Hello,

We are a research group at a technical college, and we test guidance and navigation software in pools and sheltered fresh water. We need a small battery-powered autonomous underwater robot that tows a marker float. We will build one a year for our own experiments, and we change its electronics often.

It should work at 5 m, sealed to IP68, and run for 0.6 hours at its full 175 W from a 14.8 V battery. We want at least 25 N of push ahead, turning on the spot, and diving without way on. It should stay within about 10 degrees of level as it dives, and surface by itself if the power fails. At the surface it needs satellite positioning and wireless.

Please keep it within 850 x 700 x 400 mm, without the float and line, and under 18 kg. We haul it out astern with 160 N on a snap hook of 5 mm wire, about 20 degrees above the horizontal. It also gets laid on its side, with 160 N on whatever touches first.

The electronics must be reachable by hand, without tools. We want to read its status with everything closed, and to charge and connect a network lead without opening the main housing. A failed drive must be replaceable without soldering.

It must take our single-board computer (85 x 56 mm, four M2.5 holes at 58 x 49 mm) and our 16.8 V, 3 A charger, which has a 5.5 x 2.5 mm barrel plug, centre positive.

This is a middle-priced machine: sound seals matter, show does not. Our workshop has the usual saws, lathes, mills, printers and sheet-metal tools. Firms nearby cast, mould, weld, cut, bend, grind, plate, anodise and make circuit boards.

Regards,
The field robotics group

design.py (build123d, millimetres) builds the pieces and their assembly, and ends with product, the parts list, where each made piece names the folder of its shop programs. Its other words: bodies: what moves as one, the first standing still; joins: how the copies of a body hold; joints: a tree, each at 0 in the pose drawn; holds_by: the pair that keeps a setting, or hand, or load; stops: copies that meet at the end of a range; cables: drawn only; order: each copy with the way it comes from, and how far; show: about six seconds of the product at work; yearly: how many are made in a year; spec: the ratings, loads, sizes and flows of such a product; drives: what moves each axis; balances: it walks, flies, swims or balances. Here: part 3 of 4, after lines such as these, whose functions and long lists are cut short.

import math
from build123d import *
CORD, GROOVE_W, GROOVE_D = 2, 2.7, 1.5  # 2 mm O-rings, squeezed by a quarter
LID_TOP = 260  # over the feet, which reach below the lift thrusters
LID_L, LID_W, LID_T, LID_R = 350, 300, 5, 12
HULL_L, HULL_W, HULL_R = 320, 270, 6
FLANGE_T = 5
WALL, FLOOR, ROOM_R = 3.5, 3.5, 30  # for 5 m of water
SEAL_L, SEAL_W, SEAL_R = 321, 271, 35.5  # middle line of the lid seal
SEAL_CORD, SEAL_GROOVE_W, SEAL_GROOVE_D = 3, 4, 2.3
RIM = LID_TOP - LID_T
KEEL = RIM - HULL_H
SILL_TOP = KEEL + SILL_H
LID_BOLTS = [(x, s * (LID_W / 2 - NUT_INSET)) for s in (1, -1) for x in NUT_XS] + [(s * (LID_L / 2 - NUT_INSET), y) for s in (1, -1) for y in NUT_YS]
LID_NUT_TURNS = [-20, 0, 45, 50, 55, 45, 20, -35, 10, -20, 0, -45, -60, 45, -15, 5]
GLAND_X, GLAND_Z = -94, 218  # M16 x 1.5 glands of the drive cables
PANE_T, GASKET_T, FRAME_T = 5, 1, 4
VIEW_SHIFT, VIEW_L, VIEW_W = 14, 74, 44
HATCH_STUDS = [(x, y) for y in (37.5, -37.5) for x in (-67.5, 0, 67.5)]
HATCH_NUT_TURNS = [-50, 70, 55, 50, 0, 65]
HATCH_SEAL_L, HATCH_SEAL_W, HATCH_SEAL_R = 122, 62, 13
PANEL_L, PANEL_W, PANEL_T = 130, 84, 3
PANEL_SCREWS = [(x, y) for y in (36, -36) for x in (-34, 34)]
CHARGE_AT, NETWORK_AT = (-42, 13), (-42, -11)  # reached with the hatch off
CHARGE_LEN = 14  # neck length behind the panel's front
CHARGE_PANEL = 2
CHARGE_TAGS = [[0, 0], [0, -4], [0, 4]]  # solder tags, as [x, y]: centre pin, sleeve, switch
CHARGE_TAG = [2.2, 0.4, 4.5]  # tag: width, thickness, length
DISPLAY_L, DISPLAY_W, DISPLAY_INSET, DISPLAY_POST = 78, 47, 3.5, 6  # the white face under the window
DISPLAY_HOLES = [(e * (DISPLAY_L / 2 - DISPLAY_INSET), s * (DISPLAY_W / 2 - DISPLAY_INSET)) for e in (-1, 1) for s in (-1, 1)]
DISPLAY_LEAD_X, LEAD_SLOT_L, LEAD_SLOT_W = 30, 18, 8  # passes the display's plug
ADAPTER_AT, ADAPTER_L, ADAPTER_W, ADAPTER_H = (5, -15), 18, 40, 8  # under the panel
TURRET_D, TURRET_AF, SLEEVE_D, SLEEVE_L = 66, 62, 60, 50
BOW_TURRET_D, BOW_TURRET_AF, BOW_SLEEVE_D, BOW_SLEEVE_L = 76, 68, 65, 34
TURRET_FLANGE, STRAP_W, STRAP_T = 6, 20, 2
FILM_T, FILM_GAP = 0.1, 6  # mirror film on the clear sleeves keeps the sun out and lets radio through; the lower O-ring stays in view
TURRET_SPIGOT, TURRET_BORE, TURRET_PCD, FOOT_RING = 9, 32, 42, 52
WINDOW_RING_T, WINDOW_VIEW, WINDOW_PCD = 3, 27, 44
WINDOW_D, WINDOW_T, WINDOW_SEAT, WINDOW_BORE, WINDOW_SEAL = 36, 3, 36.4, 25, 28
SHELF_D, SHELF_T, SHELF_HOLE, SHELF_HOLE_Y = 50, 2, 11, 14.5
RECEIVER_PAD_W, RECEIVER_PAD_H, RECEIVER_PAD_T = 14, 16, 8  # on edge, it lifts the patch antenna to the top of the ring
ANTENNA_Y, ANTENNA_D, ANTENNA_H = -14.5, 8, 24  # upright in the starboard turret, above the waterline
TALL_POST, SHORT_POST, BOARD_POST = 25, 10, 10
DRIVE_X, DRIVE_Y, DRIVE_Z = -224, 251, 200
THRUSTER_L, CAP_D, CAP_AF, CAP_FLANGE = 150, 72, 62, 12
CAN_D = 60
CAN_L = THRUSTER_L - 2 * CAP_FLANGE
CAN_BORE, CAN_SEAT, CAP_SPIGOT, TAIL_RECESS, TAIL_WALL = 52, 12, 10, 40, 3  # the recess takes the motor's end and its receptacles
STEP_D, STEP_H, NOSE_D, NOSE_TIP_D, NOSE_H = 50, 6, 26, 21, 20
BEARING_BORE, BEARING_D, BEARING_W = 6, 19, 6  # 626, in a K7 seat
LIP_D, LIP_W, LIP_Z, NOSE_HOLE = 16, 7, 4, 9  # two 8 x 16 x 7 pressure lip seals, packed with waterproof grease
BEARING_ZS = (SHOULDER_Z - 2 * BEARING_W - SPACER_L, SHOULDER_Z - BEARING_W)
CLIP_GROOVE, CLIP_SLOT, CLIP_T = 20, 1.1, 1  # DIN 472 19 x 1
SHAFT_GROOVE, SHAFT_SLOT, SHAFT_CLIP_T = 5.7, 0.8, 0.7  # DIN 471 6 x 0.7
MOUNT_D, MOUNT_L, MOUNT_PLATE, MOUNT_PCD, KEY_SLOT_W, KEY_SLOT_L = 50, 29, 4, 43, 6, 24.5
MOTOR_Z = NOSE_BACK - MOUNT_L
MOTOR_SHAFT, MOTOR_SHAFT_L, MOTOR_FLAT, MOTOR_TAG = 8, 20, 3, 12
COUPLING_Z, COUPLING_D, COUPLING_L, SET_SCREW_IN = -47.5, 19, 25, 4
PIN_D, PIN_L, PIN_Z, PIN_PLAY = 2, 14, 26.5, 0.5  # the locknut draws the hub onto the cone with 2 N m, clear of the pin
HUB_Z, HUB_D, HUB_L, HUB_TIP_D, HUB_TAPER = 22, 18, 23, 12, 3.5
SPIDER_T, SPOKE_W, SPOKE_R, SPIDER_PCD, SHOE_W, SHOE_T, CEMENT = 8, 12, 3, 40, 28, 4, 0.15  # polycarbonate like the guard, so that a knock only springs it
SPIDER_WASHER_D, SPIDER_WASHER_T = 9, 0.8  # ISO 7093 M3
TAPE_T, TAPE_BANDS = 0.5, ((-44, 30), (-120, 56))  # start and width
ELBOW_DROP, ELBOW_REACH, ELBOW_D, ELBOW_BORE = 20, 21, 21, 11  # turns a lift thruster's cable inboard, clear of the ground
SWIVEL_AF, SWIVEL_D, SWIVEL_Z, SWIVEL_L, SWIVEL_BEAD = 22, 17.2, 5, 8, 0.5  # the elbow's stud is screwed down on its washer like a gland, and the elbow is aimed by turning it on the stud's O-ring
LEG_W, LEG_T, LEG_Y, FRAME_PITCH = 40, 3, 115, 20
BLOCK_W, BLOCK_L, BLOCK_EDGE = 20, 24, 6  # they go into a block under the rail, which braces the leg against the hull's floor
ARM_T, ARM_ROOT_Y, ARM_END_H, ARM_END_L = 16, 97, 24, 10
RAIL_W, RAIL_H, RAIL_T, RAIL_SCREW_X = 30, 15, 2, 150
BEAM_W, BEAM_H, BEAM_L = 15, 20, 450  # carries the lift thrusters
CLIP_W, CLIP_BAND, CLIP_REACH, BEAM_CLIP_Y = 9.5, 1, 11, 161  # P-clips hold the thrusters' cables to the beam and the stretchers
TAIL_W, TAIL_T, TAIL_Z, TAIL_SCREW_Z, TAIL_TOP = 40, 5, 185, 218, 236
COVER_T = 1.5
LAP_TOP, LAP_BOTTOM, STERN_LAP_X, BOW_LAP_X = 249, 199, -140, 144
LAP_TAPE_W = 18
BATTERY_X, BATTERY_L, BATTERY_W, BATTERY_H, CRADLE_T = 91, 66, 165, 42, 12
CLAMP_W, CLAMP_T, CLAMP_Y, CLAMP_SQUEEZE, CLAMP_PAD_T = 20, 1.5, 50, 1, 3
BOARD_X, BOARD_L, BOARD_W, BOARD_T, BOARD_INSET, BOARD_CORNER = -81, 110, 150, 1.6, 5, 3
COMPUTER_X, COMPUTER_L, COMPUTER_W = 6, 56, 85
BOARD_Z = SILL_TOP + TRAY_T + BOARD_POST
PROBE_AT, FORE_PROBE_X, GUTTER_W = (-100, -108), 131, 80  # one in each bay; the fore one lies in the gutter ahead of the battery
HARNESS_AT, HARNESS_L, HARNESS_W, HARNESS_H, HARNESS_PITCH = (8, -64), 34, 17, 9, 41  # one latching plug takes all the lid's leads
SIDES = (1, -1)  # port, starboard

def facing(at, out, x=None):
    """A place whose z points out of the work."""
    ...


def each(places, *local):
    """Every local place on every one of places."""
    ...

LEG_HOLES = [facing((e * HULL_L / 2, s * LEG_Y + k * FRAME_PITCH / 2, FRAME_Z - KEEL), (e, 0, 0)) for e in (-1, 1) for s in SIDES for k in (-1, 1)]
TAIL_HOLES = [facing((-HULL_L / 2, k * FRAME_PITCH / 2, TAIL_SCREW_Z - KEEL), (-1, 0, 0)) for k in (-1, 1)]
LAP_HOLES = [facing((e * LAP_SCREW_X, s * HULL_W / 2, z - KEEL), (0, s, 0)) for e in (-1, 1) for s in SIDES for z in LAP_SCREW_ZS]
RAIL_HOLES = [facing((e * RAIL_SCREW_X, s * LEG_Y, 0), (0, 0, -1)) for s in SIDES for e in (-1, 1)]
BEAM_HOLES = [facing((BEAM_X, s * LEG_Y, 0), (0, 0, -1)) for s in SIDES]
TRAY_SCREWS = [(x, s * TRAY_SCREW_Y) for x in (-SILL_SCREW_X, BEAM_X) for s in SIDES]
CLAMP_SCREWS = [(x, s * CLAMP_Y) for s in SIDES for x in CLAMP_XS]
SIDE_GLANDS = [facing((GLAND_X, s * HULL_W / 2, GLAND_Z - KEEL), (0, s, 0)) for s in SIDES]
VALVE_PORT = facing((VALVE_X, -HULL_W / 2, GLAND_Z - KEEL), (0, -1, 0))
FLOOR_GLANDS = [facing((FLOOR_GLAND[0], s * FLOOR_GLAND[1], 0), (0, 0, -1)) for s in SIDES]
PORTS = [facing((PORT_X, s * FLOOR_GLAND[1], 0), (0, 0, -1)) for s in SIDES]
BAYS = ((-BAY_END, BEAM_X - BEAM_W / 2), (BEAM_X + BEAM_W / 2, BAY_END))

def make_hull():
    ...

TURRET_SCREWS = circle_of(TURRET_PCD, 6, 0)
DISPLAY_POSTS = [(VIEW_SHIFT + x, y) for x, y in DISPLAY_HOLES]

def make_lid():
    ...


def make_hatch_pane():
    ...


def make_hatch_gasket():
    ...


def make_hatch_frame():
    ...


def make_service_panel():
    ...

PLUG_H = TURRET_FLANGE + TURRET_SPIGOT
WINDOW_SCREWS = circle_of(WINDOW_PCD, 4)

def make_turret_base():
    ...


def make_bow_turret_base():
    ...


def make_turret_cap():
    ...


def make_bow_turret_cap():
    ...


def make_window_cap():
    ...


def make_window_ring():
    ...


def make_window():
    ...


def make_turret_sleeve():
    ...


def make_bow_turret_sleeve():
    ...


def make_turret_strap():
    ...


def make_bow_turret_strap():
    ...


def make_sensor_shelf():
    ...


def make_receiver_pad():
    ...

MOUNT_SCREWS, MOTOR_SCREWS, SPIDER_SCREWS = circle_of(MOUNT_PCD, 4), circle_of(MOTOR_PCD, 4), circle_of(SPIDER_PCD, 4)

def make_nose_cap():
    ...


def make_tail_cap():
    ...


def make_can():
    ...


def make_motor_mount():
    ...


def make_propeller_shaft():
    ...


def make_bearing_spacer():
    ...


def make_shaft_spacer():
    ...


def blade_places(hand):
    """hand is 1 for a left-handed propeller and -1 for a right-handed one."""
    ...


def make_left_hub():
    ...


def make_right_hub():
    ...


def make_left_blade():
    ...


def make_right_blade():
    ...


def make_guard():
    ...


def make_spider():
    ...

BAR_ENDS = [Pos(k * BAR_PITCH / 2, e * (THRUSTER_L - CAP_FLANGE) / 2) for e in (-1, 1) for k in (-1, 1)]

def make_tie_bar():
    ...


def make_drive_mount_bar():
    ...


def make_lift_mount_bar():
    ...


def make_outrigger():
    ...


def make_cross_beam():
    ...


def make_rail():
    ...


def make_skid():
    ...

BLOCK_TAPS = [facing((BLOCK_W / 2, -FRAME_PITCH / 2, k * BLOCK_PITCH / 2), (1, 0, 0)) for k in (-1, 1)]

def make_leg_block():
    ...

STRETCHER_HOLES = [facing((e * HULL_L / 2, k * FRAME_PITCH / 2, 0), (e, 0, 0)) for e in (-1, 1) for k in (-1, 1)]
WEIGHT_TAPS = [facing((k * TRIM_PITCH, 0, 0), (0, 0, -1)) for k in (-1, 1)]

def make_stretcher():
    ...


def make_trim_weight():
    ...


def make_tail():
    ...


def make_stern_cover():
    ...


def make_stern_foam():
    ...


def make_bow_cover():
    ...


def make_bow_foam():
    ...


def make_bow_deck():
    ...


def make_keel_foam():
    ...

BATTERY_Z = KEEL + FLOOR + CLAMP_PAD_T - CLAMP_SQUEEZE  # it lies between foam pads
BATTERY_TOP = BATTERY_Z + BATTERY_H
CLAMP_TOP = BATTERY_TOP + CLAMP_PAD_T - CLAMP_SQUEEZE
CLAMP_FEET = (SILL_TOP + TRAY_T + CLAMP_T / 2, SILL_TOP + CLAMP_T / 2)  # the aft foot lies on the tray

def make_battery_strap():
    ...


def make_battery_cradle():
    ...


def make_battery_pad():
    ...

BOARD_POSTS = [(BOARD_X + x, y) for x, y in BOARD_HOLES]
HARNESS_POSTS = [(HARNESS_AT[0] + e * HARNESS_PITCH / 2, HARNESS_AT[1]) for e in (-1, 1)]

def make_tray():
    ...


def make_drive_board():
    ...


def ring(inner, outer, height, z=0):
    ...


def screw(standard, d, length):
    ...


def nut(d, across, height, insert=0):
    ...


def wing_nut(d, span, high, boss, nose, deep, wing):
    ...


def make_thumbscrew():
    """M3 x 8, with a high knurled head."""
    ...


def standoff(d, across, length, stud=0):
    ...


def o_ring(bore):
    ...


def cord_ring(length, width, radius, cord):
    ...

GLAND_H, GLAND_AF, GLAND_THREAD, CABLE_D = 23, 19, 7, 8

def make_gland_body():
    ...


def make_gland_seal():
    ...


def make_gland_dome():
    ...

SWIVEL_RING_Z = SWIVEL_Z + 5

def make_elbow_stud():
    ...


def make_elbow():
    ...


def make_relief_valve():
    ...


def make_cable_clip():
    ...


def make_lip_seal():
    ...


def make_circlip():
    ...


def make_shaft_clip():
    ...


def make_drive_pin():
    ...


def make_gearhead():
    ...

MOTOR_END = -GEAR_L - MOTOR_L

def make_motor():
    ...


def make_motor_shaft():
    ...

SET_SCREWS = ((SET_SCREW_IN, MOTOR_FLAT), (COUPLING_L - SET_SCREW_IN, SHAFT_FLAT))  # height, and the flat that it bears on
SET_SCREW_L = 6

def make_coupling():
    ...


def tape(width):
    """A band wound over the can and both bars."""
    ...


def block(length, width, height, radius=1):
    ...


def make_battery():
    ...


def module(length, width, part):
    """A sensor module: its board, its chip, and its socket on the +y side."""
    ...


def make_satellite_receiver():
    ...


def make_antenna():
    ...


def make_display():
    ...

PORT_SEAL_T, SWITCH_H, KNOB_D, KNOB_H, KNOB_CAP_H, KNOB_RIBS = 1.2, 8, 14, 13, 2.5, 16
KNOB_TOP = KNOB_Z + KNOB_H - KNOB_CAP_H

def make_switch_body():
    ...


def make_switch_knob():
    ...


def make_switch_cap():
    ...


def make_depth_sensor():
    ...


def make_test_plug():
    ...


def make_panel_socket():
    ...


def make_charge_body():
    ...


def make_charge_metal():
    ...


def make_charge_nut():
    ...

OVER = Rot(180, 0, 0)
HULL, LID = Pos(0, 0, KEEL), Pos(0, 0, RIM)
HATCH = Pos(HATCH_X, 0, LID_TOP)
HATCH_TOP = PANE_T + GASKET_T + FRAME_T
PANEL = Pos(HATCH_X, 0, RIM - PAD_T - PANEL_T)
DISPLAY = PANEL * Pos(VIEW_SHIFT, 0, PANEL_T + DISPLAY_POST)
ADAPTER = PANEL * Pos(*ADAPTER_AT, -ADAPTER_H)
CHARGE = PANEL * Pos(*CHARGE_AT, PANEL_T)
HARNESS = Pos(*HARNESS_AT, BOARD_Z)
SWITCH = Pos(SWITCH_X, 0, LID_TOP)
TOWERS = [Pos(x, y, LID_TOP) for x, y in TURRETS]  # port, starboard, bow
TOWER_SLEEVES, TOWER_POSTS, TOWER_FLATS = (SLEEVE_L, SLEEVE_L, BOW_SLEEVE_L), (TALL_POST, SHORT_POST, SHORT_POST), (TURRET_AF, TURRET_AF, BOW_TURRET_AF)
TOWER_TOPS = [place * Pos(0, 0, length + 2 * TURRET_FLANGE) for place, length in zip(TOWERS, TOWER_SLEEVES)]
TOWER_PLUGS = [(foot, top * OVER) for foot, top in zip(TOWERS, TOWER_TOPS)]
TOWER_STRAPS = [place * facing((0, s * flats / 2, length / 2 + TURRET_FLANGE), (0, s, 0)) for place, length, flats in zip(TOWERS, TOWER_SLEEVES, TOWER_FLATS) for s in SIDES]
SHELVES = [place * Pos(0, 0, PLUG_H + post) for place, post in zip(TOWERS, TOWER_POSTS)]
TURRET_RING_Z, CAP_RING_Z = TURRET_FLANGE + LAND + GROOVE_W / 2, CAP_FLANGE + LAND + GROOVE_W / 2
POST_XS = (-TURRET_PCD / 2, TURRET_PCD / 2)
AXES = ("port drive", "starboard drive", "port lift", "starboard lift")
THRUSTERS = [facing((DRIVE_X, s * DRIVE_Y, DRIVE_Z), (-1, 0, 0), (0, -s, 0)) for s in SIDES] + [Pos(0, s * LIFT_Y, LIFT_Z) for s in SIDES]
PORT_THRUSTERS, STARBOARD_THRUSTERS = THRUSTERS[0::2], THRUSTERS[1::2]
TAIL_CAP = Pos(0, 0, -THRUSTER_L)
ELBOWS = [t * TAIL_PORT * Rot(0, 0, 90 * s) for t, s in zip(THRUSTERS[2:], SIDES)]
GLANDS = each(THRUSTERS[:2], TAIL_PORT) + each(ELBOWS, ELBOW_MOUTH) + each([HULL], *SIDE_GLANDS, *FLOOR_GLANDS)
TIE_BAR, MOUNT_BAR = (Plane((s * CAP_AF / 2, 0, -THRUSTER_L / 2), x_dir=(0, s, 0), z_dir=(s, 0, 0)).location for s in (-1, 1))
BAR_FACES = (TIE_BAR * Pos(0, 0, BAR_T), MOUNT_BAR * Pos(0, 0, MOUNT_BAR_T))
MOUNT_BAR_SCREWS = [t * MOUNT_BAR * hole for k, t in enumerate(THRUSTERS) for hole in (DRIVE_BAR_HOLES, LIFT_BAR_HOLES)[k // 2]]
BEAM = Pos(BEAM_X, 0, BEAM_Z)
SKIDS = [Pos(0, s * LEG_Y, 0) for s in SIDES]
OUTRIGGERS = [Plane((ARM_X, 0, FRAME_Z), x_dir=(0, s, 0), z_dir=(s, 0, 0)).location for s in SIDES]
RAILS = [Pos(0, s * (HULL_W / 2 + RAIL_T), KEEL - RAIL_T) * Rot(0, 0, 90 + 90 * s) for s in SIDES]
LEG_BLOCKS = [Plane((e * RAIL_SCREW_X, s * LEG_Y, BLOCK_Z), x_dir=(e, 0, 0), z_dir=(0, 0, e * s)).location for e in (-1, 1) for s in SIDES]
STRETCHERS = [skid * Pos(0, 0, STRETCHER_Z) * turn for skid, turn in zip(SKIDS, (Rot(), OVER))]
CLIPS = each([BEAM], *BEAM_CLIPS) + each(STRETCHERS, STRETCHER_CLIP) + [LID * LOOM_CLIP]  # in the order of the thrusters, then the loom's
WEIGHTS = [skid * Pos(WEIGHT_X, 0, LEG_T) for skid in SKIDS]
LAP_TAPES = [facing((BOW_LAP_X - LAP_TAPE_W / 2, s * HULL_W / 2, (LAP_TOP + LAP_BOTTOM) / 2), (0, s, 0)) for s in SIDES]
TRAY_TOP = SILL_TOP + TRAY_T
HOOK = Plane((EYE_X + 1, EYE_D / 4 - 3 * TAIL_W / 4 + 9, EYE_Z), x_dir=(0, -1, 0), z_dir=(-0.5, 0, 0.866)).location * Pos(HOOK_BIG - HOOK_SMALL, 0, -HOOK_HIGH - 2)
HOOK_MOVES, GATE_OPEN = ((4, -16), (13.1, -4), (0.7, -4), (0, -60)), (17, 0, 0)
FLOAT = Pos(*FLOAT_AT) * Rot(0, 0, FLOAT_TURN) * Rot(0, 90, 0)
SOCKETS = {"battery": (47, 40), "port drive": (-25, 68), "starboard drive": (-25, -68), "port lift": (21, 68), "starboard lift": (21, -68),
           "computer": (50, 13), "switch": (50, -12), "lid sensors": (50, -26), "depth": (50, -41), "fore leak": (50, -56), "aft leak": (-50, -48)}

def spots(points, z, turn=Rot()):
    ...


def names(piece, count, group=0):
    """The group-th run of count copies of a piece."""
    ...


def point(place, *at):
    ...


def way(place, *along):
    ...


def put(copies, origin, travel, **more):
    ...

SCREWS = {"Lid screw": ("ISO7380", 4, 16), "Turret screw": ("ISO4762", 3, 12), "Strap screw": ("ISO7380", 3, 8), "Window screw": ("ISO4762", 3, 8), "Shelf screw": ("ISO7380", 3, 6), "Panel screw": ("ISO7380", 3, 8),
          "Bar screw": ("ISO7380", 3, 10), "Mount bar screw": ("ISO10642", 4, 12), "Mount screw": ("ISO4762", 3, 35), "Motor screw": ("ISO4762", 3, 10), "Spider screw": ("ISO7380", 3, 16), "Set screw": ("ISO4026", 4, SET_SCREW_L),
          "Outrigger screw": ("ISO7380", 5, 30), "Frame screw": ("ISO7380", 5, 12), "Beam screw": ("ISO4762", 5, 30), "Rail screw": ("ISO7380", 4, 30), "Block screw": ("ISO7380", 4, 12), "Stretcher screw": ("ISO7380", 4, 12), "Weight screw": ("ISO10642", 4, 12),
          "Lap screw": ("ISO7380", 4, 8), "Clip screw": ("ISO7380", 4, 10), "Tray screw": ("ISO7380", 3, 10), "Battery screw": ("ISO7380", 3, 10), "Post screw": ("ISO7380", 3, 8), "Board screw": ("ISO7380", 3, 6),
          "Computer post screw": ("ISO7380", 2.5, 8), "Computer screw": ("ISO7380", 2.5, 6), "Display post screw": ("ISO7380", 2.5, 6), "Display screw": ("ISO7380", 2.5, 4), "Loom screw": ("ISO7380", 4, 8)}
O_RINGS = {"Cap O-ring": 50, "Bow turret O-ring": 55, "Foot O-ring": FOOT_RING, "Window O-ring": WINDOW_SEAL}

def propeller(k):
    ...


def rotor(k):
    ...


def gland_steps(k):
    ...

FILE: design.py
def thruster_steps(k):
    t, n = THRUSTERS[k], k + 1
    out, back, bar, tie = way(t, 0, 0, 1), way(t, 0, 0, -1), way(t, 1, 0, 0), way(t, -1, 0, 0)
    hub_name, *blades = propeller(k)
    bearing = lambda b: [f"Bearing inner-{2 * k + b}", f"Bearing outer-{2 * k + b}"]
    elbow = [{"group": f"elbow {n}", "steps": [{"put": [f"{part}-{k - 1}" for part in ("Elbow", "Elbow stud", "Elbow O-ring")]}, *gland_steps(k)]}] if k > 1 else []
    outlet = [put(f"Gland washer-{len(GLANDS) + k - 1}", back, 10), put(f"@elbow {n}", back, 20)] if elbow else gland_steps(k)
    return [
        *elbow,
        {"group": f"propeller {n}", "steps": [{"put": [hub_name]}] + [put(blade, way(t * place, 1, 0, 0), 15) for blade, place in zip(blades, blade_places(1))]},
        {"group": f"spindle {n}", "steps": [{"put": [f"Propeller shaft-{n}"]}, put(bearing(2), back, 40), put([f"Bearing spacer-{n}", f"Shaft spacer-{n}"], back, 35), put(bearing(1), back, 30), put(f"Shaft clip-{n}", back, 20)]},
        {"group": f"gear motor {n}", "steps": [{"put": [f"Gearhead-{n}", f"Motor-{n}", f"Motor shaft-{n}"]}, put(f"Motor mount-{n}", out, 30), put(names("Motor screw", 4, k), out, 40)]},
        {"group": f"guard {n}", "steps": [{"put": [f"Guard-{n}"]}, put(f"Spider-{n}", back, 15)]},
        {"group": f"tail cap {n}", "steps": [{"put": [f"Tail cap-{n}"]}, put(f"Cap O-ring-{2 * k + 2}", out, 15), *outlet]},
        {"group": f"thruster {n}", "steps": [
            {"put": [f"Nose cap-{n}"]}, put(f"Lip seal-{2 * k + 2}", back, 50), put(f"Lip seal-{2 * k + 1}", back, 45), put(f"@spindle {n}", back, 85), put(f"Circlip-{n}", back, 25),
            put(f"Coupling-{n}", back, 20), put(f"Set screw-{2 * k + 2}", bar, 30), put(f"@gear motor {n}", back, 35), put(names("Mount screw", 4, k), back, 102), put(f"Set screw-{2 * k + 1}", bar, 30),
            put(f"Cap O-ring-{2 * k + 1}", back, 132), put(f"Can-{n}", back, 137), *([put(f"Foil tape-{k - 1}", back, 130, in_place="wound")] if k > 1 else []),
            put(f"@tail cap {n}", back, 20), put(f"Tie bar-{n}", tie, 10), put(names("Bar screw", 4, 2 * k), tie, 15),
            put(f"@guard {n}", out, 55), put(names("Spider washer", 4, k), out, 55), put(names("Spider screw", 4, k), out, 65),
            put(f"Drive pin-{n}", bar, 15), put(f"@propeller {n}", out, 45), put(f"Propeller washer-{n}", out, 25), put(f"Propeller nut-{n}", out, 25)]}]


ON_SHELVES = (["Receiver pad-1", "Satellite receiver-1"], ["Compass-1", "Antenna-1"], ["Inertial unit-1"])


def turret_steps(k):
    up, down, kind = (0, 0, 1), (0, 0, -1), "Bow turret" if k == 2 else "Turret"
    n = 1 if k == 2 else k + 1
    seals = names("Bow turret O-ring", 2) if k == 2 else names("Cap O-ring", 2, 4 + k)
    cap = ("Window cap-1", "Turret cap-1", "Bow turret cap-1")[k]
    window = [put("Window O-ring-1", up, 10), put("Window-1", up, 10), put("Window ring-1", up, 10), put(names("Window screw", 4), up, 15)] if k == 0 else []
    straps = [step for j, s in enumerate(SIDES) for step in (put(f"{kind} strap-{2 * n - 1 + j}", (0, s, 0), 10), put(names("Strap screw", 1, 2 * k + j) + names("Strap thumbscrew", 1, 2 * k + j), (0, s, 0), 15))]
    return [{"group": f"turret cap {k + 1}", "steps": [{"put": [cap]}, put(seals[1], down, 15), *window]},
            {"group": f"turret {k + 1}", "steps": [
                {"put": [f"{kind} base-{n}"]}, put(seals[0], up, 15), put(names("Short standoff", 2, k - 1) if k else names("Tall standoff", 2), up, 15), put(f"Sensor shelf-{k + 1}", up, 10), put(names("Shelf screw", 2, k), up, 15),
                *[put(copy, up, 10) for copy in ON_SHELVES[k]], put(f"{kind} sleeve-{n}", up, 60), put(f"{kind} film-{n}", up, 70, in_place="wound"), put(f"@turret cap {k + 1}", up, 20), *straps]}]


def order():
    up, down, fore, aft = (0, 0, 1), (0, 0, -1), (1, 0, 0), (-1, 0, 0)
    steps = [{"put": ["Hull-1"]}, put(names("Lid screw", len(LID_BOLTS)), down, 100), put(names("Rail", 2), down, 20), put(names("Leg block", 4), down, 10), put(names("Rail screw", 4), down, 35)]
    steps += [step for k in range(4, 8) for step in gland_steps(k)]
    steps += [put(names("Port washer", 2), down, 20), put(["Test plug-1", "Depth sensor-1"], down, 35), put(names("Port nut", 2) + names("Gland nut", 2, 1), up, 90)]
    steps += [put(f"Gland washer-{len(GLANDS) + len(ELBOWS) + 1}", (0, -1, 0), 20), put("Relief valve-1", (0, -1, 0), 25)]
    steps += [{"put": [f"Gland nut-{n}"], "path": [[0, -15 * s, 0], [0, 0, 55]]} for n, s in ((1, 1), (2, -1), (5, -1))]
    steps += [{"group": "beam", "steps": [{"put": ["Cross beam-1"]}, put(names("Lift mount bar", 2), aft, 10), put(names("Mount bar screw", 4, 1), aft, 20)]}, put("@beam", down, 60), put(names("Beam screw", 2), down, 35), put("Keel foam-1", down, 30)]
    steps += [{"group": f"skid {k + 1}", "steps": [{"put": [f"Skid-{k + 1}"]}, put(f"Trim weight-{k + 1}", up, 10), put(names("Weight screw", 2, k), down, 15)]} for k in range(2)]
    steps += [put("@skid 1", down, 70), put("@skid 2", down, 70), put(names("Frame screw", 4) + names("Block screw", 4, 1), fore, 20), put(names("Block screw", 4), aft, 20)]
    for k, s in enumerate(SIDES):
        steps += [{"group": f"outrigger {k + 1}", "steps": [{"put": [f"Outrigger-{k + 1}"]}, put(f"Drive mount bar-{k + 1}", (0, s, 0), 10), put(names("Mount bar screw", 2, k), (0, s, 0), 20)]},
                  put(f"@outrigger {k + 1}", aft, 30), put(names("Outrigger screw", 2, k), aft, 35),
                  put(f"Stretcher-{k + 1}", (0, s, 0), 45), put(names("Stretcher screw", 2, k), aft, 20), put(names("Stretcher screw", 2, 2 + k), fore, 20)]
    steps += [{"group": "tail", "steps": [{"put": ["Snap hook-1", "Snap hook gate-1"]},  # the gate gives way to the eye
                                          {"put": ["Tail-1"], "path": [way(HOOK, x, 0, z) for x, z in HOOK_MOVES], "aside": {"Snap hook gate-1": way(HOOK, *GATE_OPEN)}}]},
              put("@tail", aft, 30), {"put": ["Frame screw-5", "Frame screw-6"], "path": [[-30, 0, 0], [0, 0, 160]]}]
    steps += [{"group": "stern block", "steps": [{"put": ["Stern cover-1"]}, put("Stern foam-1", down, 70)]}, {"put": ["@stern block"], "path": [[-38, 0, 0], [0, 0, 100]]},
              {"group": "bow block", "steps": [{"put": ["Bow cover-1"]}, put("Bow foam-1", aft, 120), put("Bow deck-1", up, 10)]}, put("@bow block", fore, 50)]
    steps += [step for k, s in enumerate(SIDES) for step in (put(names("Lap screw", 2, k) + names("Lap screw", 2, 2 + k), (0, s, 0), 25), put(f"Lap tape-{k + 1}", (0, s, 0), 25))]
    for k in (2, 3, 0, 1):
        t = THRUSTERS[k]
        steps += [*thruster_steps(k), put(f"@thruster {k + 1}", way(t, 0, 0, 1) if k > 1 else way(t, -1, 0, 0), 200 if k > 1 else 80), put(names("Bar screw", 4, 2 * k + 1), way(t, 1, 0, 0), 15)]
    steps += [put(f"{piece}-{k + 1}", way(clip, 0, 0, 1), 12) for k, clip in enumerate(CLIPS[:4]) for piece in ("Cable clip", "Clip screw")]
    steps += [{"put": names("Narrow tape", 2) + names("Wide tape", 2), "in_place": "wound"}, put(names("Leak probe", 2), up, 100), put("Battery cradle-1", up, 100), put(names("Battery pad", 2, 1), up, 100), put("Battery-1", up, 100)]
    steps += [{"group": "tray", "steps": [{"put": ["Tray-1"]}, put(names("Board standoff", 8) + names("Computer standoff", 4), up, 10), put(names("Post screw", 8) + names("Computer post screw", 4), down, 15),
                                          put(["Drive board-1", "Computer-1", "Harness socket-1"], up, 10), put(names("Board screw", 8) + names("Computer screw", 4), up, 25)]},
              put("@tray", up, 90), put(names("Tray screw", 4), up, 80)]
    steps += [step for k in (1, 2) for step in ({"group": f"strap {k}", "steps": [{"put": [f"Battery strap-{k}"]}, put(f"Battery pad-{k}", down, 35)]}, put(f"@strap {k}", up, 80))] + [put(names("Battery screw", 4), up, 80)]
    steps += [step for k in range(3) for step in turret_steps(k)]
    steps += [{"group": "panel", "steps": [{"put": ["Service panel-1"]}, put(["Charging socket-1", "Charging contacts-1", "Network socket-1", *names("Display standoff", 4)], up, 20), put(["Charging nut-1", "Socket nut-1", *names("Display post screw", 4)], down, 20),
                                           put("Display-1", up, 10), put(names("Display screw", 4), up, 15), put("Wireless adapter-1", down, 10)]},
              {"group": "lid", "steps": [
                  {"put": ["Lid-1"]}, put(names("Foot O-ring", 3) + ["Hatch seal-1", "Port washer-3"], up, 10), put(["Switch body-1", "Switch knob-1", "Switch cap-1"], up, 35), put("Port nut-3", down, 25), put(names("Hatch stud", 6), up, 15),
                  *[put(f"@turret {k + 1}", up, 30) for k in range(3)], put(names("Turret screw", 18), down, 25), put("@panel", down, 25), put(names("Panel screw", 4), down, 25), put("Cable clip-5", down, 15), put("Loom screw-1", down, 20),
                  put("Hatch pane-1", up, 75), put("Hatch gasket-1", up, 75), put("Hatch frame-1", up, 75), put(names("Hatch wing nut", 6), up, 20)]},
              {"put": ["Harness plug-1"], "path": [[0, -15, 0], [0, 0, 60]]}, put("Lid seal-1", up, 20), put("@lid", up, 50), put(names("Lid wing nut", len(LID_BOLTS)), up, 20),
              put("Float-1", way(FLOAT, 0, 0, -1), 100), {"put": ["Marker line-1"], "in_place": "tied"}]
    return steps


def joins():
    pairs = [["Stern foam-1", "Stern cover-1", "glue"], ["Bow foam-1", "Bow cover-1", "glue"], ["Bow deck-1", "Bow foam-1", "glue"], ["Wireless adapter-1", "Service panel-1", "glue"], ["Harness plug-1", "Harness socket-1", "snap"]]
    pairs += [[copy, "Hull-1", "glue"] for copy in ("Keel foam-1", "Battery cradle-1", *names("Leak probe", 2))]
    pairs += [[f"{kind} film-{n}", f"{kind} sleeve-{n}", "glue"] for kind, n in (("Turret", 1), ("Turret", 2), ("Bow turret", 1))]
    pairs += [["Snap hook-1", "Tail-1", "linked"], ["Marker line-1", "Snap hook-1", "tie"], ["Marker line-1", "Float-1", "tie"]]
    pairs += [[stack[0], f"Sensor shelf-{k + 1}", "glue"] for k, stack in enumerate(ON_SHELVES)] + [[*ON_SHELVES[0], "glue"], ["Antenna-1", "Sensor shelf-2", "glue"]]
    pairs += [[stud, "Lid-1", "glue"] for stud in names("Hatch stud", len(HATCH_STUDS))]  # strong thread locker
    for k in (1, 2):
        pairs += [[f"{band} tape-{k}", f"Can-{k}", "glue"] for band in ("Narrow", "Wide")]
        pairs += [[f"Foil tape-{k}", f"Can-{k + 2}", "glue"], [f"Lap tape-{k}", "Hull-1", "glue"], [f"Battery pad-{k}", f"Battery strap-{k}", "glue"], [f"Battery pad-{k + 2}", "Hull-1", "glue"]]
    for k in range(4):
        hub_name, *blades = propeller(k)
        nose, shaft = f"Nose cap-{k + 1}", f"Propeller shaft-{k + 1}"
        pairs += [[blade, hub_name, "solder"] for blade in blades]  # silver-brazed with a torch
        pairs += [[seal, nose, "press"] for seal in names("Lip seal", 2, k)] + [[f"Drive pin-{k + 1}", shaft, "press"]]  # both are sold 0.2 to 0.4 over size, and drawn as fitted
        pairs += [[inner, shaft, "press"] for inner in names("Bearing inner", 2, k)] + [[f"Circlip-{k + 1}", nose, "snap"], [f"Shaft clip-{k + 1}", shaft, "snap"], [f"Spider-{k + 1}", f"Guard-{k + 1}", "glue"]]
        for piece, count, into in (("Set screw", 2, f"Coupling-{k + 1}"), ("Motor screw", 4, f"Gearhead-{k + 1}"), ("Mount screw", 4, nose)):  # the spider screws go in dry: locker cracks polycarbonate
            pairs += [[copy, into, "glue"] for copy in names(piece, count, k)]  # medium thread locker, which a key undoes
    return pairs


def cable(d, finish, *course):
    """course: pairs of a point and the cable's direction there."""
    return {"d": d, "finish": finish, "through": [["hull", [round(v, 2) for v in at], list(along)] for at, along in course]}


def socket(name, dx=0, dy=0, high=8):
    return (BOARD_X + SOCKETS[name][0] + dx, SOCKETS[name][1] + dy, BOARD_Z + BOARD_T + high)

def motor_cables(k):
    t, s, lead = THRUSTERS[k], SIDES[k % 2], []
    plug, wall, out, clip = socket(AXES[k], high=12), HULL_W / 2, way(t, 0, 0, 1), point(CLIPS[k], *IN_CLIP)
    if k < 2:  # out through the side, over the beam, and round the lift thruster
        start, into = (GLAND_X, s * (wall - 20), GLAND_Z), (0, -s, 0)
        course = [(start, (0, s, 0)), ((GLAND_X, s * (wall + GLAND_H + 1), GLAND_Z), (0, s, 0)), ((GLAND_X + 25, s * 195, 206), (1, s * 0.3, -0.5)), ((-10, s * 172, 181), (1, -s * 0.2, -0.2)),
                  *[((clip[0] + e * CLIP_W / 2, *clip[1:]), (1, 0, 0)) for e in (-1, 1)], ((66, s * 179.4, 174), (1, s, 0.1)), ((73, s * 197, 176), (0, s, 0.1)), ((57, s * 236, 181), (-1, s, 0.15)),
                  ((18, s * (DRIVE_Y + 1), 186), (-1, 0, 0.15))]
    else:  # out through the floor, past the stretcher, and over the skid into the elbow
        start, into = (*clip[:2], KEEL + 25), (0, 0, 1)
        course = [(start, (0, 0, -1)), ((*clip[:2], clip[2] - CLIP_W), (0, 0, -1)), ((-18, s * 115, 55), (0.45, s * 0.9, -0.9))]
    gland, inward = GLANDS[k], way(GLANDS[k], 0, 0, -1)
    course += [(point(gland, 0, 0, z), inward) for z in (GLAND_H + 2, 1 - GLAND_THREAD)]
    for pole, colour in ((1, "red plastic"), (-1, "black plastic")):
        apart = Pos(*way(t, pole * 1.5, 0, 0))
        corner = [(point(apart * ELBOWS[k - 2], 0, 0, ELBOW_DROP - 11), out)] if k > 1 else []
        corner += [(point(apart * t * TAIL_CAP, 0, 0, TAIL_WALL - 2), out)]
        lead += [cable(2, colour, ((start[0] + pole * 1.5, *start[1:]), into), ((plug[0] + pole * 2.5, plug[1] + s * 10, plug[2] + 12), (0, -s, 0)), ((plug[0] + pole * 2.5, *plug[1:]), (0, 0, -1))),
                 cable(2, colour, (point(apart * gland, 0, 0, 1 - GLAND_THREAD), inward), *corner, (point(t, pole * (MOTOR_TAG - 1), 0, MOTOR_Z + MOTOR_END - 4), way(t, pole, 0, 0.3)))]
    return [cable(CABLE_D, "#8f9aa8 plastic", *course), *lead]


IN_CLIP = (CLIP_REACH, 0, CABLE_D / 2 + CLIP_BAND)
LOOM_X, LOOM_Y, LOOM_Z = point(CLIPS[4], *IN_CLIP)
LOOM_START = LOOM_X - 14


def loom():
    """All the lid's leads in one sleeve. Its loop lies over the battery, and lets the lid lie beside the hull while the plug is pulled."""
    return cable(CABLE_D, "black fabric", ((LOOM_START, LOOM_Y, LOOM_Z), (1, 0, 0)), ((LOOM_X + 15, LOOM_Y, LOOM_Z), (1, 0, 0)), ((78, -36, 233), (0, 1, -0.1)), ((78, 50, 230), (0, 1, 0)), ((108, 80, 230), (1, 0, 0)),
                 ((138, 50, 230), (0, -1, 0)), ((138, -76, 227), (0, -1, -0.1)), ((100, -114, 218), (-1, 0, -0.15)), ((38, -114, 208), (-1, 0, -0.1)), (point(HARNESS, 0, -HARNESS_W / 2 - 8, HARNESS_H / 2), (0, 1, 0)))


def to_loom(dy, dz=0):
    """The end of a lead under the lid, at its place in the loom."""
    return (LOOM_START, LOOM_Y + dy, LOOM_Z + dz), (1, 0, 0)


def from_harness(dx):
    return point(HARNESS, dx, HARNESS_W / 2, HARNESS_H / 2), (0, 1, 0)


def turret_lead(k, d, first, *rest):
    """From a socket in a turret down through its shelf and the lid."""
    return cable(d, "grey plastic", *[(point(SHELVES[k], *at), along) for at, along in first], (point(TOWERS[k], 0, TURRET_BORE / 2 - 5, PLUG_H - 4), (0, -0.2, -1)), (point(TOWERS[k], 0, 5, -LID_T - 2), (0, -0.2, -1)), *rest)


def lid_leads():
    down, aft, starboard = (0, 0, -1), (-1, 0, 0), (0, -1, 0)
    over_edge = ((0, 17, -2.5), down)
    leads = [
        turret_lead(0, 2, [((0, 6, SHELF_T + RECEIVER_PAD_H - 3), down), ((0, 14, -2.5), down)], ((-90, 80, 241), (0.6, -1, 0)), ((-46, 10, 238), (0.1, -1, 0)), ((-36, -52, 240), (0.6, -1, 0)), to_loom(1, 2)),
        turret_lead(1, 2, [((0, 9, SHELF_T + 3), (0, 1, 0)), over_edge], ((-82, -86, 242), (1, 0.3, 0)), to_loom(-2.5)),
        turret_lead(2, 2, [((0, 10, SHELF_T + 3), (0, 1, 0)), over_edge], ((84, -4, 244), (-1, -0.3, 0)), ((14, -32, 240), (-1, -0.6, 0)), ((-4, -56, 241), starboard), to_loom(2.5)),
        turret_lead(1, 1.2, [((ANTENNA_D / 2 + 1, ANTENNA_Y, SHELF_T + 2), (1, 0, 0)), ((13, 0, SHELF_T + 2), (0, 1, 0)), ((7, 14, SHELF_T + 3), (-1, 0.3, 0)), ((2.5, 14.5, -2.5), down)],
                    ((-88, -76, 241), (0.7, 1, 0)), ((-55, -24, 240), (0.7, 1, 0)), (point(ADAPTER, -ADAPTER_L / 2, 10, ADAPTER_H / 2), (1, 0, 0))),
        cable(2, "grey plastic", (point(DISPLAY, DISPLAY_LEAD_X - VIEW_SHIFT, 0, -3), down), ((2, -14, 239), starboard), ((-6, -54, 240), (-0.1, -1, 0)), to_loom(1.5, -2)),
        cable(2.5, "black plastic", (point(ADAPTER, 0, -ADAPTER_W / 2, ADAPTER_H / 2), starboard), to_loom(0, 0)),
        cable(4, "blue plastic", (point(PANEL, *NETWORK_AT, PANEL_T - 13), down), ((-66, -26, 222), (0.4, -1, 0)), ((-48, -56, 236), (0.9, -1, 0.4)), to_loom(-0.5, -1.5))]
    for pole, tag, colour in zip((1, -1), CHARGE_TAGS, ("red plastic", "black plastic")):
        leads += [cable(1.5, colour, (point(CHARGE, *tag, 0.5 - CHARGE_LEN - CHARGE_TAG[2]), down), ((-58 + pole, -2, 222), (0.5, -1, 0)), ((-40 + pole, -50, 238), (0.6, -1, 0.1)), to_loom(pole - 1, 2.5))]
    for k, colour in zip((-1, 0, 1), ("red plastic", "black plastic", "yellow plastic")):
        leads += [cable(1.5, colour, (point(SWITCH, 0, 2 * k, PORT_SEAL_T - 23), down), ((-110, 2 * k - 12, 231), (0.6, -1, 0)), ((-66, 1.5 * k - 62, 241), (1, -0.4, 0.1)), to_loom(k - 1, -2.5))]
    return leads


def hull_leads():
    down, up, top = (0, 0, -1), (0, 0, 1), BOARD_Z + BOARD_T
    pack, ports = (BATTERY_X, BATTERY_W / 2, BATTERY_TOP - 8), COMPUTER_W / 2 + 1
    leads = [
        cable(2.5, "grey plastic", from_harness(-9), ((-7, -38, 220), (-0.4, 1, 0.5)), ((-22, -18, 224), (-1, 0.8, 0)), (socket("switch"), down)),
        cable(2, "grey plastic", from_harness(-13), ((-11, -43, 217), (-0.6, 0.8, 0.9)), ((-23, -32, 222), (-1, 0.8, 0)), (socket("lid sensors"), down)),
        cable(2.5, "black plastic", from_harness(-3), ((5, -30, 221), (0, 1, 0.3)), ((5, 40, 229), (0, 1, 0.1)), ((5, 66, 231), (0, 1, 0)), ((5, 74, 223), down), ((5, 66, top + 12), (0, -1, 0)), ((COMPUTER_X - 1, ports, top + 12), (0, -1, 0))),
        cable(4, "blue plastic", from_harness(4), ((17, -24, 219), (0.3, 1, 0.2)), ((48, 40, 222), (0.2, 1, 0)), ((50, 70, 217), (0, 1, -0.2)), ((37, 83, 213), (-1, 0, -0.15)), ((24, 70, top + 7), (0, -1, 0)), ((COMPUTER_X + 18, ports, top + 7), (0, -1, 0))),
        cable(2, "grey plastic", (point(HULL * PORTS[1], 0, 0, PORT_SEAL_T - 16), up), ((-10, -88, 203), (-1, 0.6, 1)), ((-26, -56, 224), (-0.3, 1, 0)), (socket("depth"), down)),
        cable(2, "grey plastic", ((PROBE_AT[0], PROBE_AT[1] + 6, KEEL + FLOOR + 3), (0, 1, 0.5)), ((-112, -96, 200), (-0.4, 0, 1)), ((-126, -66, 224), (-0.2, 1, 0)), (socket("aft leak"), down)),
        cable(2, "grey plastic", ((FORE_PROBE_X + 4.5, 0, KEEL + FLOOR + BOARD_T + 3), up), ((133, -3, 208), (-0.15, -0.1, 1)), ((118, -8, 221), (-1, -0.2, 0)), ((50, -22, 222), (-1, -0.3, 0.05)), ((-16, -52, 227), (-1, -0.3, 0)), (socket("fore leak"), down)),
        cable(2, "grey plastic", (socket("computer"), up), ((-26, -2, 228), (0.3, -1, 0)), ((-20, -24, 225), (0.1, -1, -0.4)), ((COMPUTER_X - 24.5, -32, top + 8.5), down))]
    for pole, colour in ((1, "red plastic"), (-1, "black plastic")):
        leads += [cable(4, colour, ((pack[0] - 12 - pole * 3.6, *pack[1:]), (0, 1, 0)), ((54, 107 - pole * 3.6, 220), (-1, 0, 0.2)), ((-8, 86 - pole * 3.6, 227), (-1, -0.5, 0.1)), ((-34 + pole * 2.2, 57 - pole * 3.6, 231), (-0.1, -1, -0.1)), (socket("battery", 0, -pole * 3.6), down)),
                  cable(1.5, colour, from_harness(12 + pole), ((42 + pole, -36, 214), (0.5, 1, -0.1)), ((44 + pole, 30, 203), (0, 1, 0)), ((52 + pole, 92, 203), (0.7, 1, 0)), ((88, 104 - pole, 207), (1, 0, 0.1)), ((pack[0] + 12 - pole, *pack[1:]), (0, -1, 0)))]
    return leads


def cables():
    lanyard = ((point(HOOK, 0, 0, 1.5), (1, 0, 0.3)), ((-421, -27, 312), (0.3, 0, -1)), ((-415, -25, 288), (0, 0, -1)), ((-421, -25, 235), (0, 0, -1)), ((-420, -25, 166), (0, 0, -1)))
    return [c for k in range(4) for c in motor_cables(k)] + hull_leads() + [loom(), *lid_leads(), cable(3, "white plastic", *lanyard)]  # a lanyard tied to the hook


SPEED = 1200 * 6  # degrees a second
BODIES = {"hull": [], **{axis: rotor(k) for k, axis in enumerate(AXES)}, "switch": ["Switch knob-1", "Switch cap-1"]}


def run(turns, seconds):
    return {"move": {axis: 360 * n for axis, n in zip(AXES, turns)}, "seconds": seconds, "steady": True}


if __name__ == "__main__":
    hardware = {piece: screw(*size) for piece, size in SCREWS.items()} | {piece: o_ring(bore) for piece, bore in O_RINGS.items()}
    rail, skid, outrigger, stretcher, weight = make_rail(), make_skid(), make_outrigger(), make_stretcher(), make_trim_weight()
    base, turret_sleeve, turret_strap, bow_strap, shelf = make_turret_base(), make_turret_sleeve(), make_turret_strap(), make_bow_turret_strap(), make_sensor_shelf()
    nose, tail_cap, can, mount, shaft, guard, spider = make_nose_cap(), make_tail_cap(), make_can(), make_motor_mount(), make_propeller_shaft(), make_guard(), make_spider()
    left_hub, right_hub, left_blade, right_blade = make_left_hub(), make_right_hub(), make_left_blade(), make_right_blade()
    tie_bar, drive_bar, lift_bar, cable_clip, gland_nut, port_nut = make_tie_bar(), make_drive_mount_bar(), make_lift_mount_bar(), make_cable_clip(), nut(16, 19, 2.8), nut(10, 14, 3)
    gearhead, motor, motor_shaft, coupling, lip_seal, circlip = make_gearhead(), make_motor(), make_motor_shaft(), make_coupling(), make_lip_seal(), make_circlip()
    gland_body, gland_seal, gland_dome, gland_washer, port_washer = make_gland_body(), make_gland_seal(), make_gland_dome(), ring(16, 20, 1.2, -0.2), ring(10, 16, 1.5, PORT_SEAL_T - 1.5)
    inner_ring, outer_ring, pin, washer, lock_nut = ring(BEARING_BORE, 10.2, BEARING_W), ring(10.6, BEARING_D, BEARING_W), make_drive_pin(), ring(5.3, 10, 1), nut(5, 8, 4.7, 1.5)
    lid_nut, hatch_nut, stud, socket_nut = wing_nut(4, 20, 10.5, 8, 6, 4.6, 1.9), wing_nut(3, 16, 8, 7, 5.5, 3.5, 1.6), ring(0, 3, 20, -20), nut(8, 13, 4)
    tall_post, short_post, board_post, computer_post = standoff(3, 5.5, TALL_POST, 6), standoff(3, 5.5, SHORT_POST, 6), standoff(3, 5.5, BOARD_POST), standoff(2.5, 5, BOARD_POST)
    narrow_tape, wide_tape, foil, lap_tape = tape(TAPE_BANDS[0][1]), tape(TAPE_BANDS[1][1]), ring(CAN_D, CAN_D + 0.4, CAN_L - 2), block(LAP_TAPE_W, LAP_TOP - LAP_BOTTOM, 1, 0.5)
    outer_spacer, inner_spacer, shaft_clip, elbow, spider_washer = make_bearing_spacer(), make_shaft_spacer(), make_shaft_clip(), make_elbow(), ring(3.2, SPIDER_WASHER_D, SPIDER_WASHER_T)
    elbow_stud, elbow_ring, leg_block = make_elbow_stud(), o_ring(SWIVEL_D - 2 * GROOVE_D - 0.2), make_leg_block()
    film, bow_film = (ring(d, d + 2 * FILM_T, length - FILM_GAP, TURRET_FLANGE + FILM_GAP) for d, length in ((SLEEVE_D, SLEEVE_L), (BOW_SLEEVE_D, BOW_SLEEVE_L)))
    battery_strap, battery_pad, probe, display_post = make_battery_strap(), make_battery_pad(), module(24, 12, (18, 5, 2)), standoff(2.5, 5, DISPLAY_POST)
    thumbscrew = make_thumbscrew()
    assembly = Compound(children=[
        HULL * make_hull(),  # Hull-1
        Pos(0, 0, RIM - SEAL_GROOVE_D / 2) * cord_ring(SEAL_L, SEAL_W, SEAL_R, SEAL_CORD),  # Lid seal-1
        LID * make_lid(),  # Lid-1
        *[p * hardware["Lid screw"] for p in spots(LID_BOLTS, RIM - FLANGE_T, OVER)],  # Lid screw
        *[p * Rot(0, 0, turn) * lid_nut for p, turn in zip(spots(LID_BOLTS, LID_TOP), LID_NUT_TURNS)],  # Lid wing nut
        HATCH * Pos(0, 0, -GROOVE_D / 2) * cord_ring(HATCH_SEAL_L, HATCH_SEAL_W, HATCH_SEAL_R, CORD),  # Hatch seal-1
        HATCH * make_hatch_pane(),  # Hatch pane-1
        HATCH * Pos(0, 0, PANE_T) * make_hatch_gasket(),  # Hatch gasket-1
        HATCH * Pos(0, 0, PANE_T + GASKET_T) * make_hatch_frame(),  # Hatch frame-1
        *[HATCH * p * stud for p in spots(HATCH_STUDS, HATCH_TOP + 4)],  # Hatch stud
        *[HATCH * p * Rot(0, 0, turn) * hatch_nut for p, turn in zip(spots(HATCH_STUDS, HATCH_TOP), HATCH_NUT_TURNS)],  # Hatch wing nut
        PANEL * make_service_panel(),  # Service panel-1
        *[PANEL * p * hardware["Panel screw"] for p in spots(PANEL_SCREWS, 0, OVER)],  # Panel screw
        CHARGE * make_charge_body(),  # Charging socket-1
        CHARGE * make_charge_metal(),  # Charging contacts-1
        CHARGE * Pos(0, 0, CHARGE_PANEL - PANEL_T) * make_charge_nut(),  # Charging nut-1
        PANEL * Pos(*NETWORK_AT, PANEL_T) * make_panel_socket(),  # Network socket-1
        PANEL * Pos(*NETWORK_AT) * OVER * socket_nut,  # Socket nut-1
        *[PANEL * p * display_post for p in spots(DISPLAY_POSTS, PANEL_T)],  # Display standoff
        *[PANEL * p * hardware["Display post screw"] for p in spots(DISPLAY_POSTS, 0, OVER)],  # Display post screw
        DISPLAY * make_display(),  # Display-1
        *[DISPLAY * p * hardware["Display screw"] for p in spots(DISPLAY_HOLES, BOARD_T)],  # Display screw
        ADAPTER * block(ADAPTER_L, ADAPTER_W, ADAPTER_H, 2),  # Wireless adapter-1
        *[p * port_washer for p in (HULL * PORTS[0], HULL * PORTS[1], SWITCH)],  # Port washer
        *[p * OVER * port_nut for p in [HULL * port * Pos(0, 0, -FLOOR) for port in PORTS] + [SWITCH * Pos(0, 0, -LID_T)]],  # Port nut
        HULL * PORTS[0] * Pos(0, 0, PORT_SEAL_T) * make_test_plug(),  # Test plug-1
        HULL * PORTS[1] * Pos(0, 0, PORT_SEAL_T) * make_depth_sensor(),  # Depth sensor-1
        SWITCH * Pos(0, 0, PORT_SEAL_T) * make_switch_body(),  # Switch body-1
        SWITCH * Pos(0, 0, PORT_SEAL_T) * make_switch_knob(),  # Switch knob-1
        SWITCH * Pos(0, 0, PORT_SEAL_T + KNOB_TOP) * make_switch_cap(),  # Switch cap-1
        *[p * base for p in TOWERS[:2]],  # Turret base
        TOWERS[2] * make_bow_turret_base(),  # Bow turret base-1
        *[p * turret_sleeve for p in each(TOWERS[:2], Pos(0, 0, TURRET_FLANGE))],  # Turret sleeve
        TOWERS[2] * Pos(0, 0, TURRET_FLANGE) * make_bow_turret_sleeve(),  # Bow turret sleeve-1
        *[p * film for p in TOWERS[:2]],  # Turret film
        TOWERS[2] * bow_film,  # Bow turret film-1
        TOWER_PLUGS[0][1] * make_window_cap(),  # Window cap-1
        TOWER_PLUGS[1][1] * make_turret_cap(),  # Turret cap-1
        TOWER_PLUGS[2][1] * make_bow_turret_cap(),  # Bow turret cap-1
        TOWER_TOPS[0] * Pos(0, 0, -WINDOW_T - GROOVE_D / 2) * hardware["Window O-ring"],  # Window O-ring-1
        TOWER_TOPS[0] * Pos(0, 0, -WINDOW_T) * make_window(),  # Window-1
        TOWER_TOPS[0] * make_window_ring(),  # Window ring-1
        *[TOWER_TOPS[0] * p * hardware["Window screw"] for p in spots(WINDOW_SCREWS, WINDOW_RING_T)],  # Window screw
        *[p * turret_strap for p in TOWER_STRAPS[:4]],  # Turret strap
        *[p * bow_strap for p in TOWER_STRAPS[4:]],  # Bow turret strap
        *[p * Pos(0, SIDES[k % 2] * (TOWER_SLEEVES[k // 2] + TURRET_FLANGE) / 2, STRAP_T) * hardware["Strap screw"] for k, p in enumerate(TOWER_STRAPS)],  # Strap screw
        *[p * Pos(0, -SIDES[k % 2] * (TOWER_SLEEVES[k // 2] + TURRET_FLANGE) / 2, STRAP_T) * thumbscrew for k, p in enumerate(TOWER_STRAPS)],  # Strap thumbscrew
        *[p * hardware["Foot O-ring"] for p in each(TOWERS, Pos(0, 0, -GROOVE_D / 2))],  # Foot O-ring
        *[p * hardware["Turret screw"] for p in each(TOWERS, *spots(TURRET_SCREWS, -LID_T, OVER))],  # Turret screw
        *[p * tall_post for p in each(TOWERS[:1], *[Pos(x, 0, PLUG_H) for x in POST_XS])],  # Tall standoff
        *[p * short_post for p in each(TOWERS[1:], *[Pos(x, 0, PLUG_H) for x in POST_XS])],  # Short standoff
        *[p * shelf for p in SHELVES],  # Sensor shelf
        *[p * hardware["Shelf screw"] for p in each(SHELVES, *[Pos(x, 0, SHELF_T) for x in POST_XS])],  # Shelf screw
        SHELVES[0] * Pos(0, RECEIVER_PAD_T / 2, SHELF_T + RECEIVER_PAD_H / 2) * Rot(90, 0, 0) * make_receiver_pad(),  # Receiver pad-1
        SHELVES[0] * Pos(0, 0, SHELF_T + RECEIVER_PAD_H) * make_satellite_receiver(),  # Satellite receiver-1
        SHELVES[1] * Pos(0, 0, SHELF_T) * module(18, 18, (3, 3, 1)),  # Compass-1
        SHELVES[1] * Pos(0, ANTENNA_Y, SHELF_T) * make_antenna(),  # Antenna-1
        SHELVES[2] * Pos(0, 0, SHELF_T) * module(26, 20, (5, 4, 1)),  # Inertial unit-1
        *[p * nose for p in THRUSTERS],  # Nose cap
        *[p * tail_cap for p in each(THRUSTERS, TAIL_CAP)],  # Tail cap
        *[p * can for p in each(THRUSTERS, Pos(0, 0, CAP_FLANGE - THRUSTER_L))],  # Can
        *[p * hardware["Cap O-ring"] for p in each(THRUSTERS, Pos(0, 0, -CAP_RING_Z), TAIL_CAP * Pos(0, 0, CAP_RING_Z)) + each([*TOWER_PLUGS[0], *TOWER_PLUGS[1]], Pos(0, 0, TURRET_RING_Z))],  # Cap O-ring
        *[p * hardware["Bow turret O-ring"] for p in each(TOWER_PLUGS[2], Pos(0, 0, TURRET_RING_Z))],  # Bow turret O-ring
        *[p * tie_bar for p in each(THRUSTERS, TIE_BAR)],  # Tie bar
        *[p * drive_bar for p in each(THRUSTERS[:2], MOUNT_BAR)],  # Drive mount bar
        *[p * lift_bar for p in each(THRUSTERS[2:], MOUNT_BAR)],  # Lift mount bar
        *[p * hardware["Bar screw"] for p in each(each(THRUSTERS, *BAR_FACES), *BAR_ENDS)],  # Bar screw
        *[p * hardware["Mount bar screw"] for p in MOUNT_BAR_SCREWS],  # Mount bar screw
        *[p * narrow_tape for p in each(THRUSTERS[:2], Pos(0, 0, TAPE_BANDS[0][0]))],  # Narrow tape
        *[p * wide_tape for p in each(THRUSTERS[:2], Pos(0, 0, TAPE_BANDS[1][0]))],  # Wide tape
        *[p * foil for p in each(THRUSTERS[2:], Pos(0, 0, CAP_FLANGE + 1 - THRUSTER_L))],  # Foil tape
        *[p * mount for p in each(THRUSTERS, Pos(0, 0, MOTOR_Z))],  # Motor mount
        *[p * hardware["Mount screw"] for p in each(THRUSTERS, *spots(MOUNT_SCREWS, MOTOR_Z, OVER))],  # Mount screw
        *[p * gearhead for p in each(THRUSTERS, Pos(0, 0, MOTOR_Z))],  # Gearhead
        *[p * motor for p in each(THRUSTERS, Pos(0, 0, MOTOR_Z))],  # Motor
        *[p * motor_shaft for p in each(THRUSTERS, Pos(0, 0, MOTOR_Z))],  # Motor shaft
        *[p * hardware["Motor screw"] for p in each(THRUSTERS, *spots(MOTOR_SCREWS, MOTOR_Z + MOUNT_PLATE))],  # Motor screw
        *[p * coupling for p in each(THRUSTERS, Pos(0, 0, COUPLING_Z))],  # Coupling
        *[p * hardware["Set screw"] for p in each(THRUSTERS, *[facing((flat + SET_SCREW_L, 0, COUPLING_Z + z), (1, 0, 0)) for z, flat in SET_SCREWS])],  # Set screw
        *[p * shaft for p in THRUSTERS],  # Propeller shaft
        *[p * inner_ring for p in each(THRUSTERS, *[Pos(0, 0, z) for z in BEARING_ZS])],  # Bearing inner
        *[p * outer_ring for p in each(THRUSTERS, *[Pos(0, 0, z) for z in BEARING_ZS])],  # Bearing outer
        *[p * outer_spacer for p in each(THRUSTERS, Pos(0, 0, BEARING_ZS[0] + BEARING_W))],  # Bearing spacer
        *[p * inner_spacer for p in each(THRUSTERS, Pos(0, 0, BEARING_ZS[0] + BEARING_W))],  # Shaft spacer
        *[p * shaft_clip for p in each(THRUSTERS, Pos(0, 0, BEARING_ZS[0] - SHAFT_CLIP_T))],  # Shaft clip
        *[p * circlip for p in each(THRUSTERS, Pos(0, 0, BEARING_ZS[0] - CLIP_T))],  # Circlip
        *[p * lip_seal for p in each(THRUSTERS, Pos(0, 0, LIP_Z), Pos(0, 0, LIP_Z + LIP_W))],  # Lip seal
        *[p * pin for p in each(THRUSTERS, facing((-PIN_L / 2, 0, PIN_Z), (1, 0, 0)))],  # Drive pin
        *[p * left_hub for p in each(PORT_THRUSTERS, Pos(0, 0, HUB_Z))],  # Left hub
        *[p * right_hub for p in each(STARBOARD_THRUSTERS, Pos(0, 0, HUB_Z))],  # Right hub
        *[p * left_blade for p in each(each(PORT_THRUSTERS, Pos(0, 0, HUB_Z)), *blade_places(1))],  # Left blade
        *[p * right_blade for p in each(each(STARBOARD_THRUSTERS, Pos(0, 0, HUB_Z)), *blade_places(-1))],  # Right blade
        *[p * washer for p in each(THRUSTERS, Pos(0, 0, HUB_Z + HUB_L))],  # Propeller washer
        *[p * lock_nut for p in each(THRUSTERS, Pos(0, 0, HUB_Z + HUB_L + 1))],  # Propeller nut
        *[p * spider for p in each(THRUSTERS, Pos(0, 0, STEP_H))],  # Spider
        *[p * guard for p in each(THRUSTERS, Pos(0, 0, STEP_H))],  # Guard
        *[p * spider_washer for p in each(THRUSTERS, *spots(SPIDER_SCREWS, STEP_H + SPIDER_T))],  # Spider washer
        *[p * hardware["Spider screw"] for p in each(THRUSTERS, *spots(SPIDER_SCREWS, STEP_H + SPIDER_T + SPIDER_WASHER_T))],  # Spider screw
        *[p * elbow for p in ELBOWS],  # Elbow
        *[p * elbow_stud for p in ELBOWS],  # Elbow stud
        *[p * elbow_ring for p in each(ELBOWS, Pos(0, 0, SWIVEL_RING_Z))],  # Elbow O-ring
        HULL * VALVE_PORT * make_relief_valve(),  # Relief valve-1
        *[p * gland_washer for p in [*GLANDS, *ELBOWS, HULL * VALVE_PORT]],  # Gland washer
        *[p * gland_body for p in GLANDS],  # Gland body
        *[p * gland_seal for p in GLANDS],  # Gland seal
        *[p * gland_dome for p in GLANDS],  # Gland dome
        *[HULL * p * gland_nut for p in each(SIDE_GLANDS, Pos(0, 0, -WALL) * OVER) + each(FLOOR_GLANDS, Pos(0, 0, -FLOOR) * OVER) + each([VALVE_PORT], Pos(0, 0, -WALL) * OVER)],  # Gland nut
        *[p * cable_clip for p in CLIPS],  # Cable clip
        *[p * hardware["Clip screw"] for p in each(CLIPS[:4], Pos(0, 0, 2 * CLIP_BAND))],  # Clip screw
        CLIPS[4] * Pos(0, 0, 2 * CLIP_BAND) * hardware["Loom screw"],  # Loom screw-1
        *[p * rail for p in RAILS],  # Rail
        *[p * leg_block for p in LEG_BLOCKS],  # Leg block
        *[HULL * p * Pos(0, 0, RAIL_T + BLOCK_W) * hardware["Rail screw"] for p in RAIL_HOLES],  # Rail screw
        *[p * Pos(0, 0, LEG_T) * hardware["Block screw"] for p in each(LEG_BLOCKS, *BLOCK_TAPS)],  # Block screw
        BEAM * make_cross_beam(),  # Cross beam-1
        *[HULL * p * Pos(0, 0, RAIL_T + BEAM_H) * hardware["Beam screw"] for p in BEAM_HOLES],  # Beam screw
        *[p * skid for p in SKIDS],  # Skid
        *[p * outrigger for p in OUTRIGGERS],  # Outrigger
        *[HULL * p * Pos(0, 0, LEG_T + ARM_T) * hardware["Outrigger screw"] for p in LEG_HOLES[:4]],  # Outrigger screw

        *[HULL * p * hardware["Frame screw"] for p in each(LEG_HOLES[4:], Pos(0, 0, LEG_T)) + each(TAIL_HOLES, Pos(0, 0, TAIL_T))],  # Frame screw
        *[p * stretcher for p in STRETCHERS],  # Stretcher
        *[p * Pos(0, 0, LEG_T) * hardware["Stretcher screw"] for p in each(STRETCHERS, *STRETCHER_HOLES[:2]) + each(STRETCHERS, *STRETCHER_HOLES[2:])],  # Stretcher screw
        *[p * weight for p in WEIGHTS],  # Trim weight
        *[p * Pos(0, 0, LEG_T) * hardware["Weight screw"] for p in each(WEIGHTS, *WEIGHT_TAPS)],  # Weight screw
        Pos(0, 0, 0) * make_tail(),  # Tail-1
        Pos(0, 0, 0) * make_stern_cover(),  # Stern cover-1
        Pos(0, 0, 0) * make_stern_foam(),  # Stern foam-1
        Pos(0, 0, 0) * make_bow_cover(),  # Bow cover-1
        Pos(0, 0, LAP_TOP) * make_bow_foam(),  # Bow foam-1
        Pos(0, 0, LAP_TOP) * make_bow_deck(),  # Bow deck-1
        HULL * make_keel_foam(),  # Keel foam-1
        *[HULL * p * Pos(0, 0, COVER_T) * hardware["Lap screw"] for p in LAP_HOLES],  # Lap screw
        *[p * lap_tape for p in LAP_TAPES],  # Lap tape
        Pos(sum(BAYS[1]) / 2, 0, KEEL + FLOOR) * make_battery_cradle(),  # Battery cradle-1
        Pos(BATTERY_X, 0, BATTERY_Z) * make_battery(),  # Battery-1
        *[Pos(0, s * CLAMP_Y, 0) * battery_strap for s in SIDES],  # Battery strap
        *[Pos(BATTERY_X, s * CLAMP_Y, z) * battery_pad for z in (CLAMP_TOP, KEEL + FLOOR + CLAMP_PAD_T) for s in SIDES],  # Battery pad
        *[Pos(x, y, CLAMP_FEET[k % 2] + CLAMP_T / 2) * hardware["Battery screw"] for k, (x, y) in enumerate(CLAMP_SCREWS)],  # Battery screw
        Pos(0, 0, SILL_TOP) * make_tray(),  # Tray-1
        *[p * hardware["Tray screw"] for p in spots(TRAY_SCREWS, TRAY_TOP)],  # Tray screw
        *[p * board_post for p in spots(BOARD_POSTS + HARNESS_POSTS, TRAY_TOP)],  # Board standoff
        *[p * hardware["Post screw"] for p in spots(BOARD_POSTS + HARNESS_POSTS, SILL_TOP, OVER)],  # Post screw
        Pos(BOARD_X, 0, BOARD_Z) * make_drive_board(),  # Drive board-1
        *[p * hardware["Board screw"] for p in spots(BOARD_POSTS + HARNESS_POSTS, BOARD_Z + BOARD_T)],  # Board screw
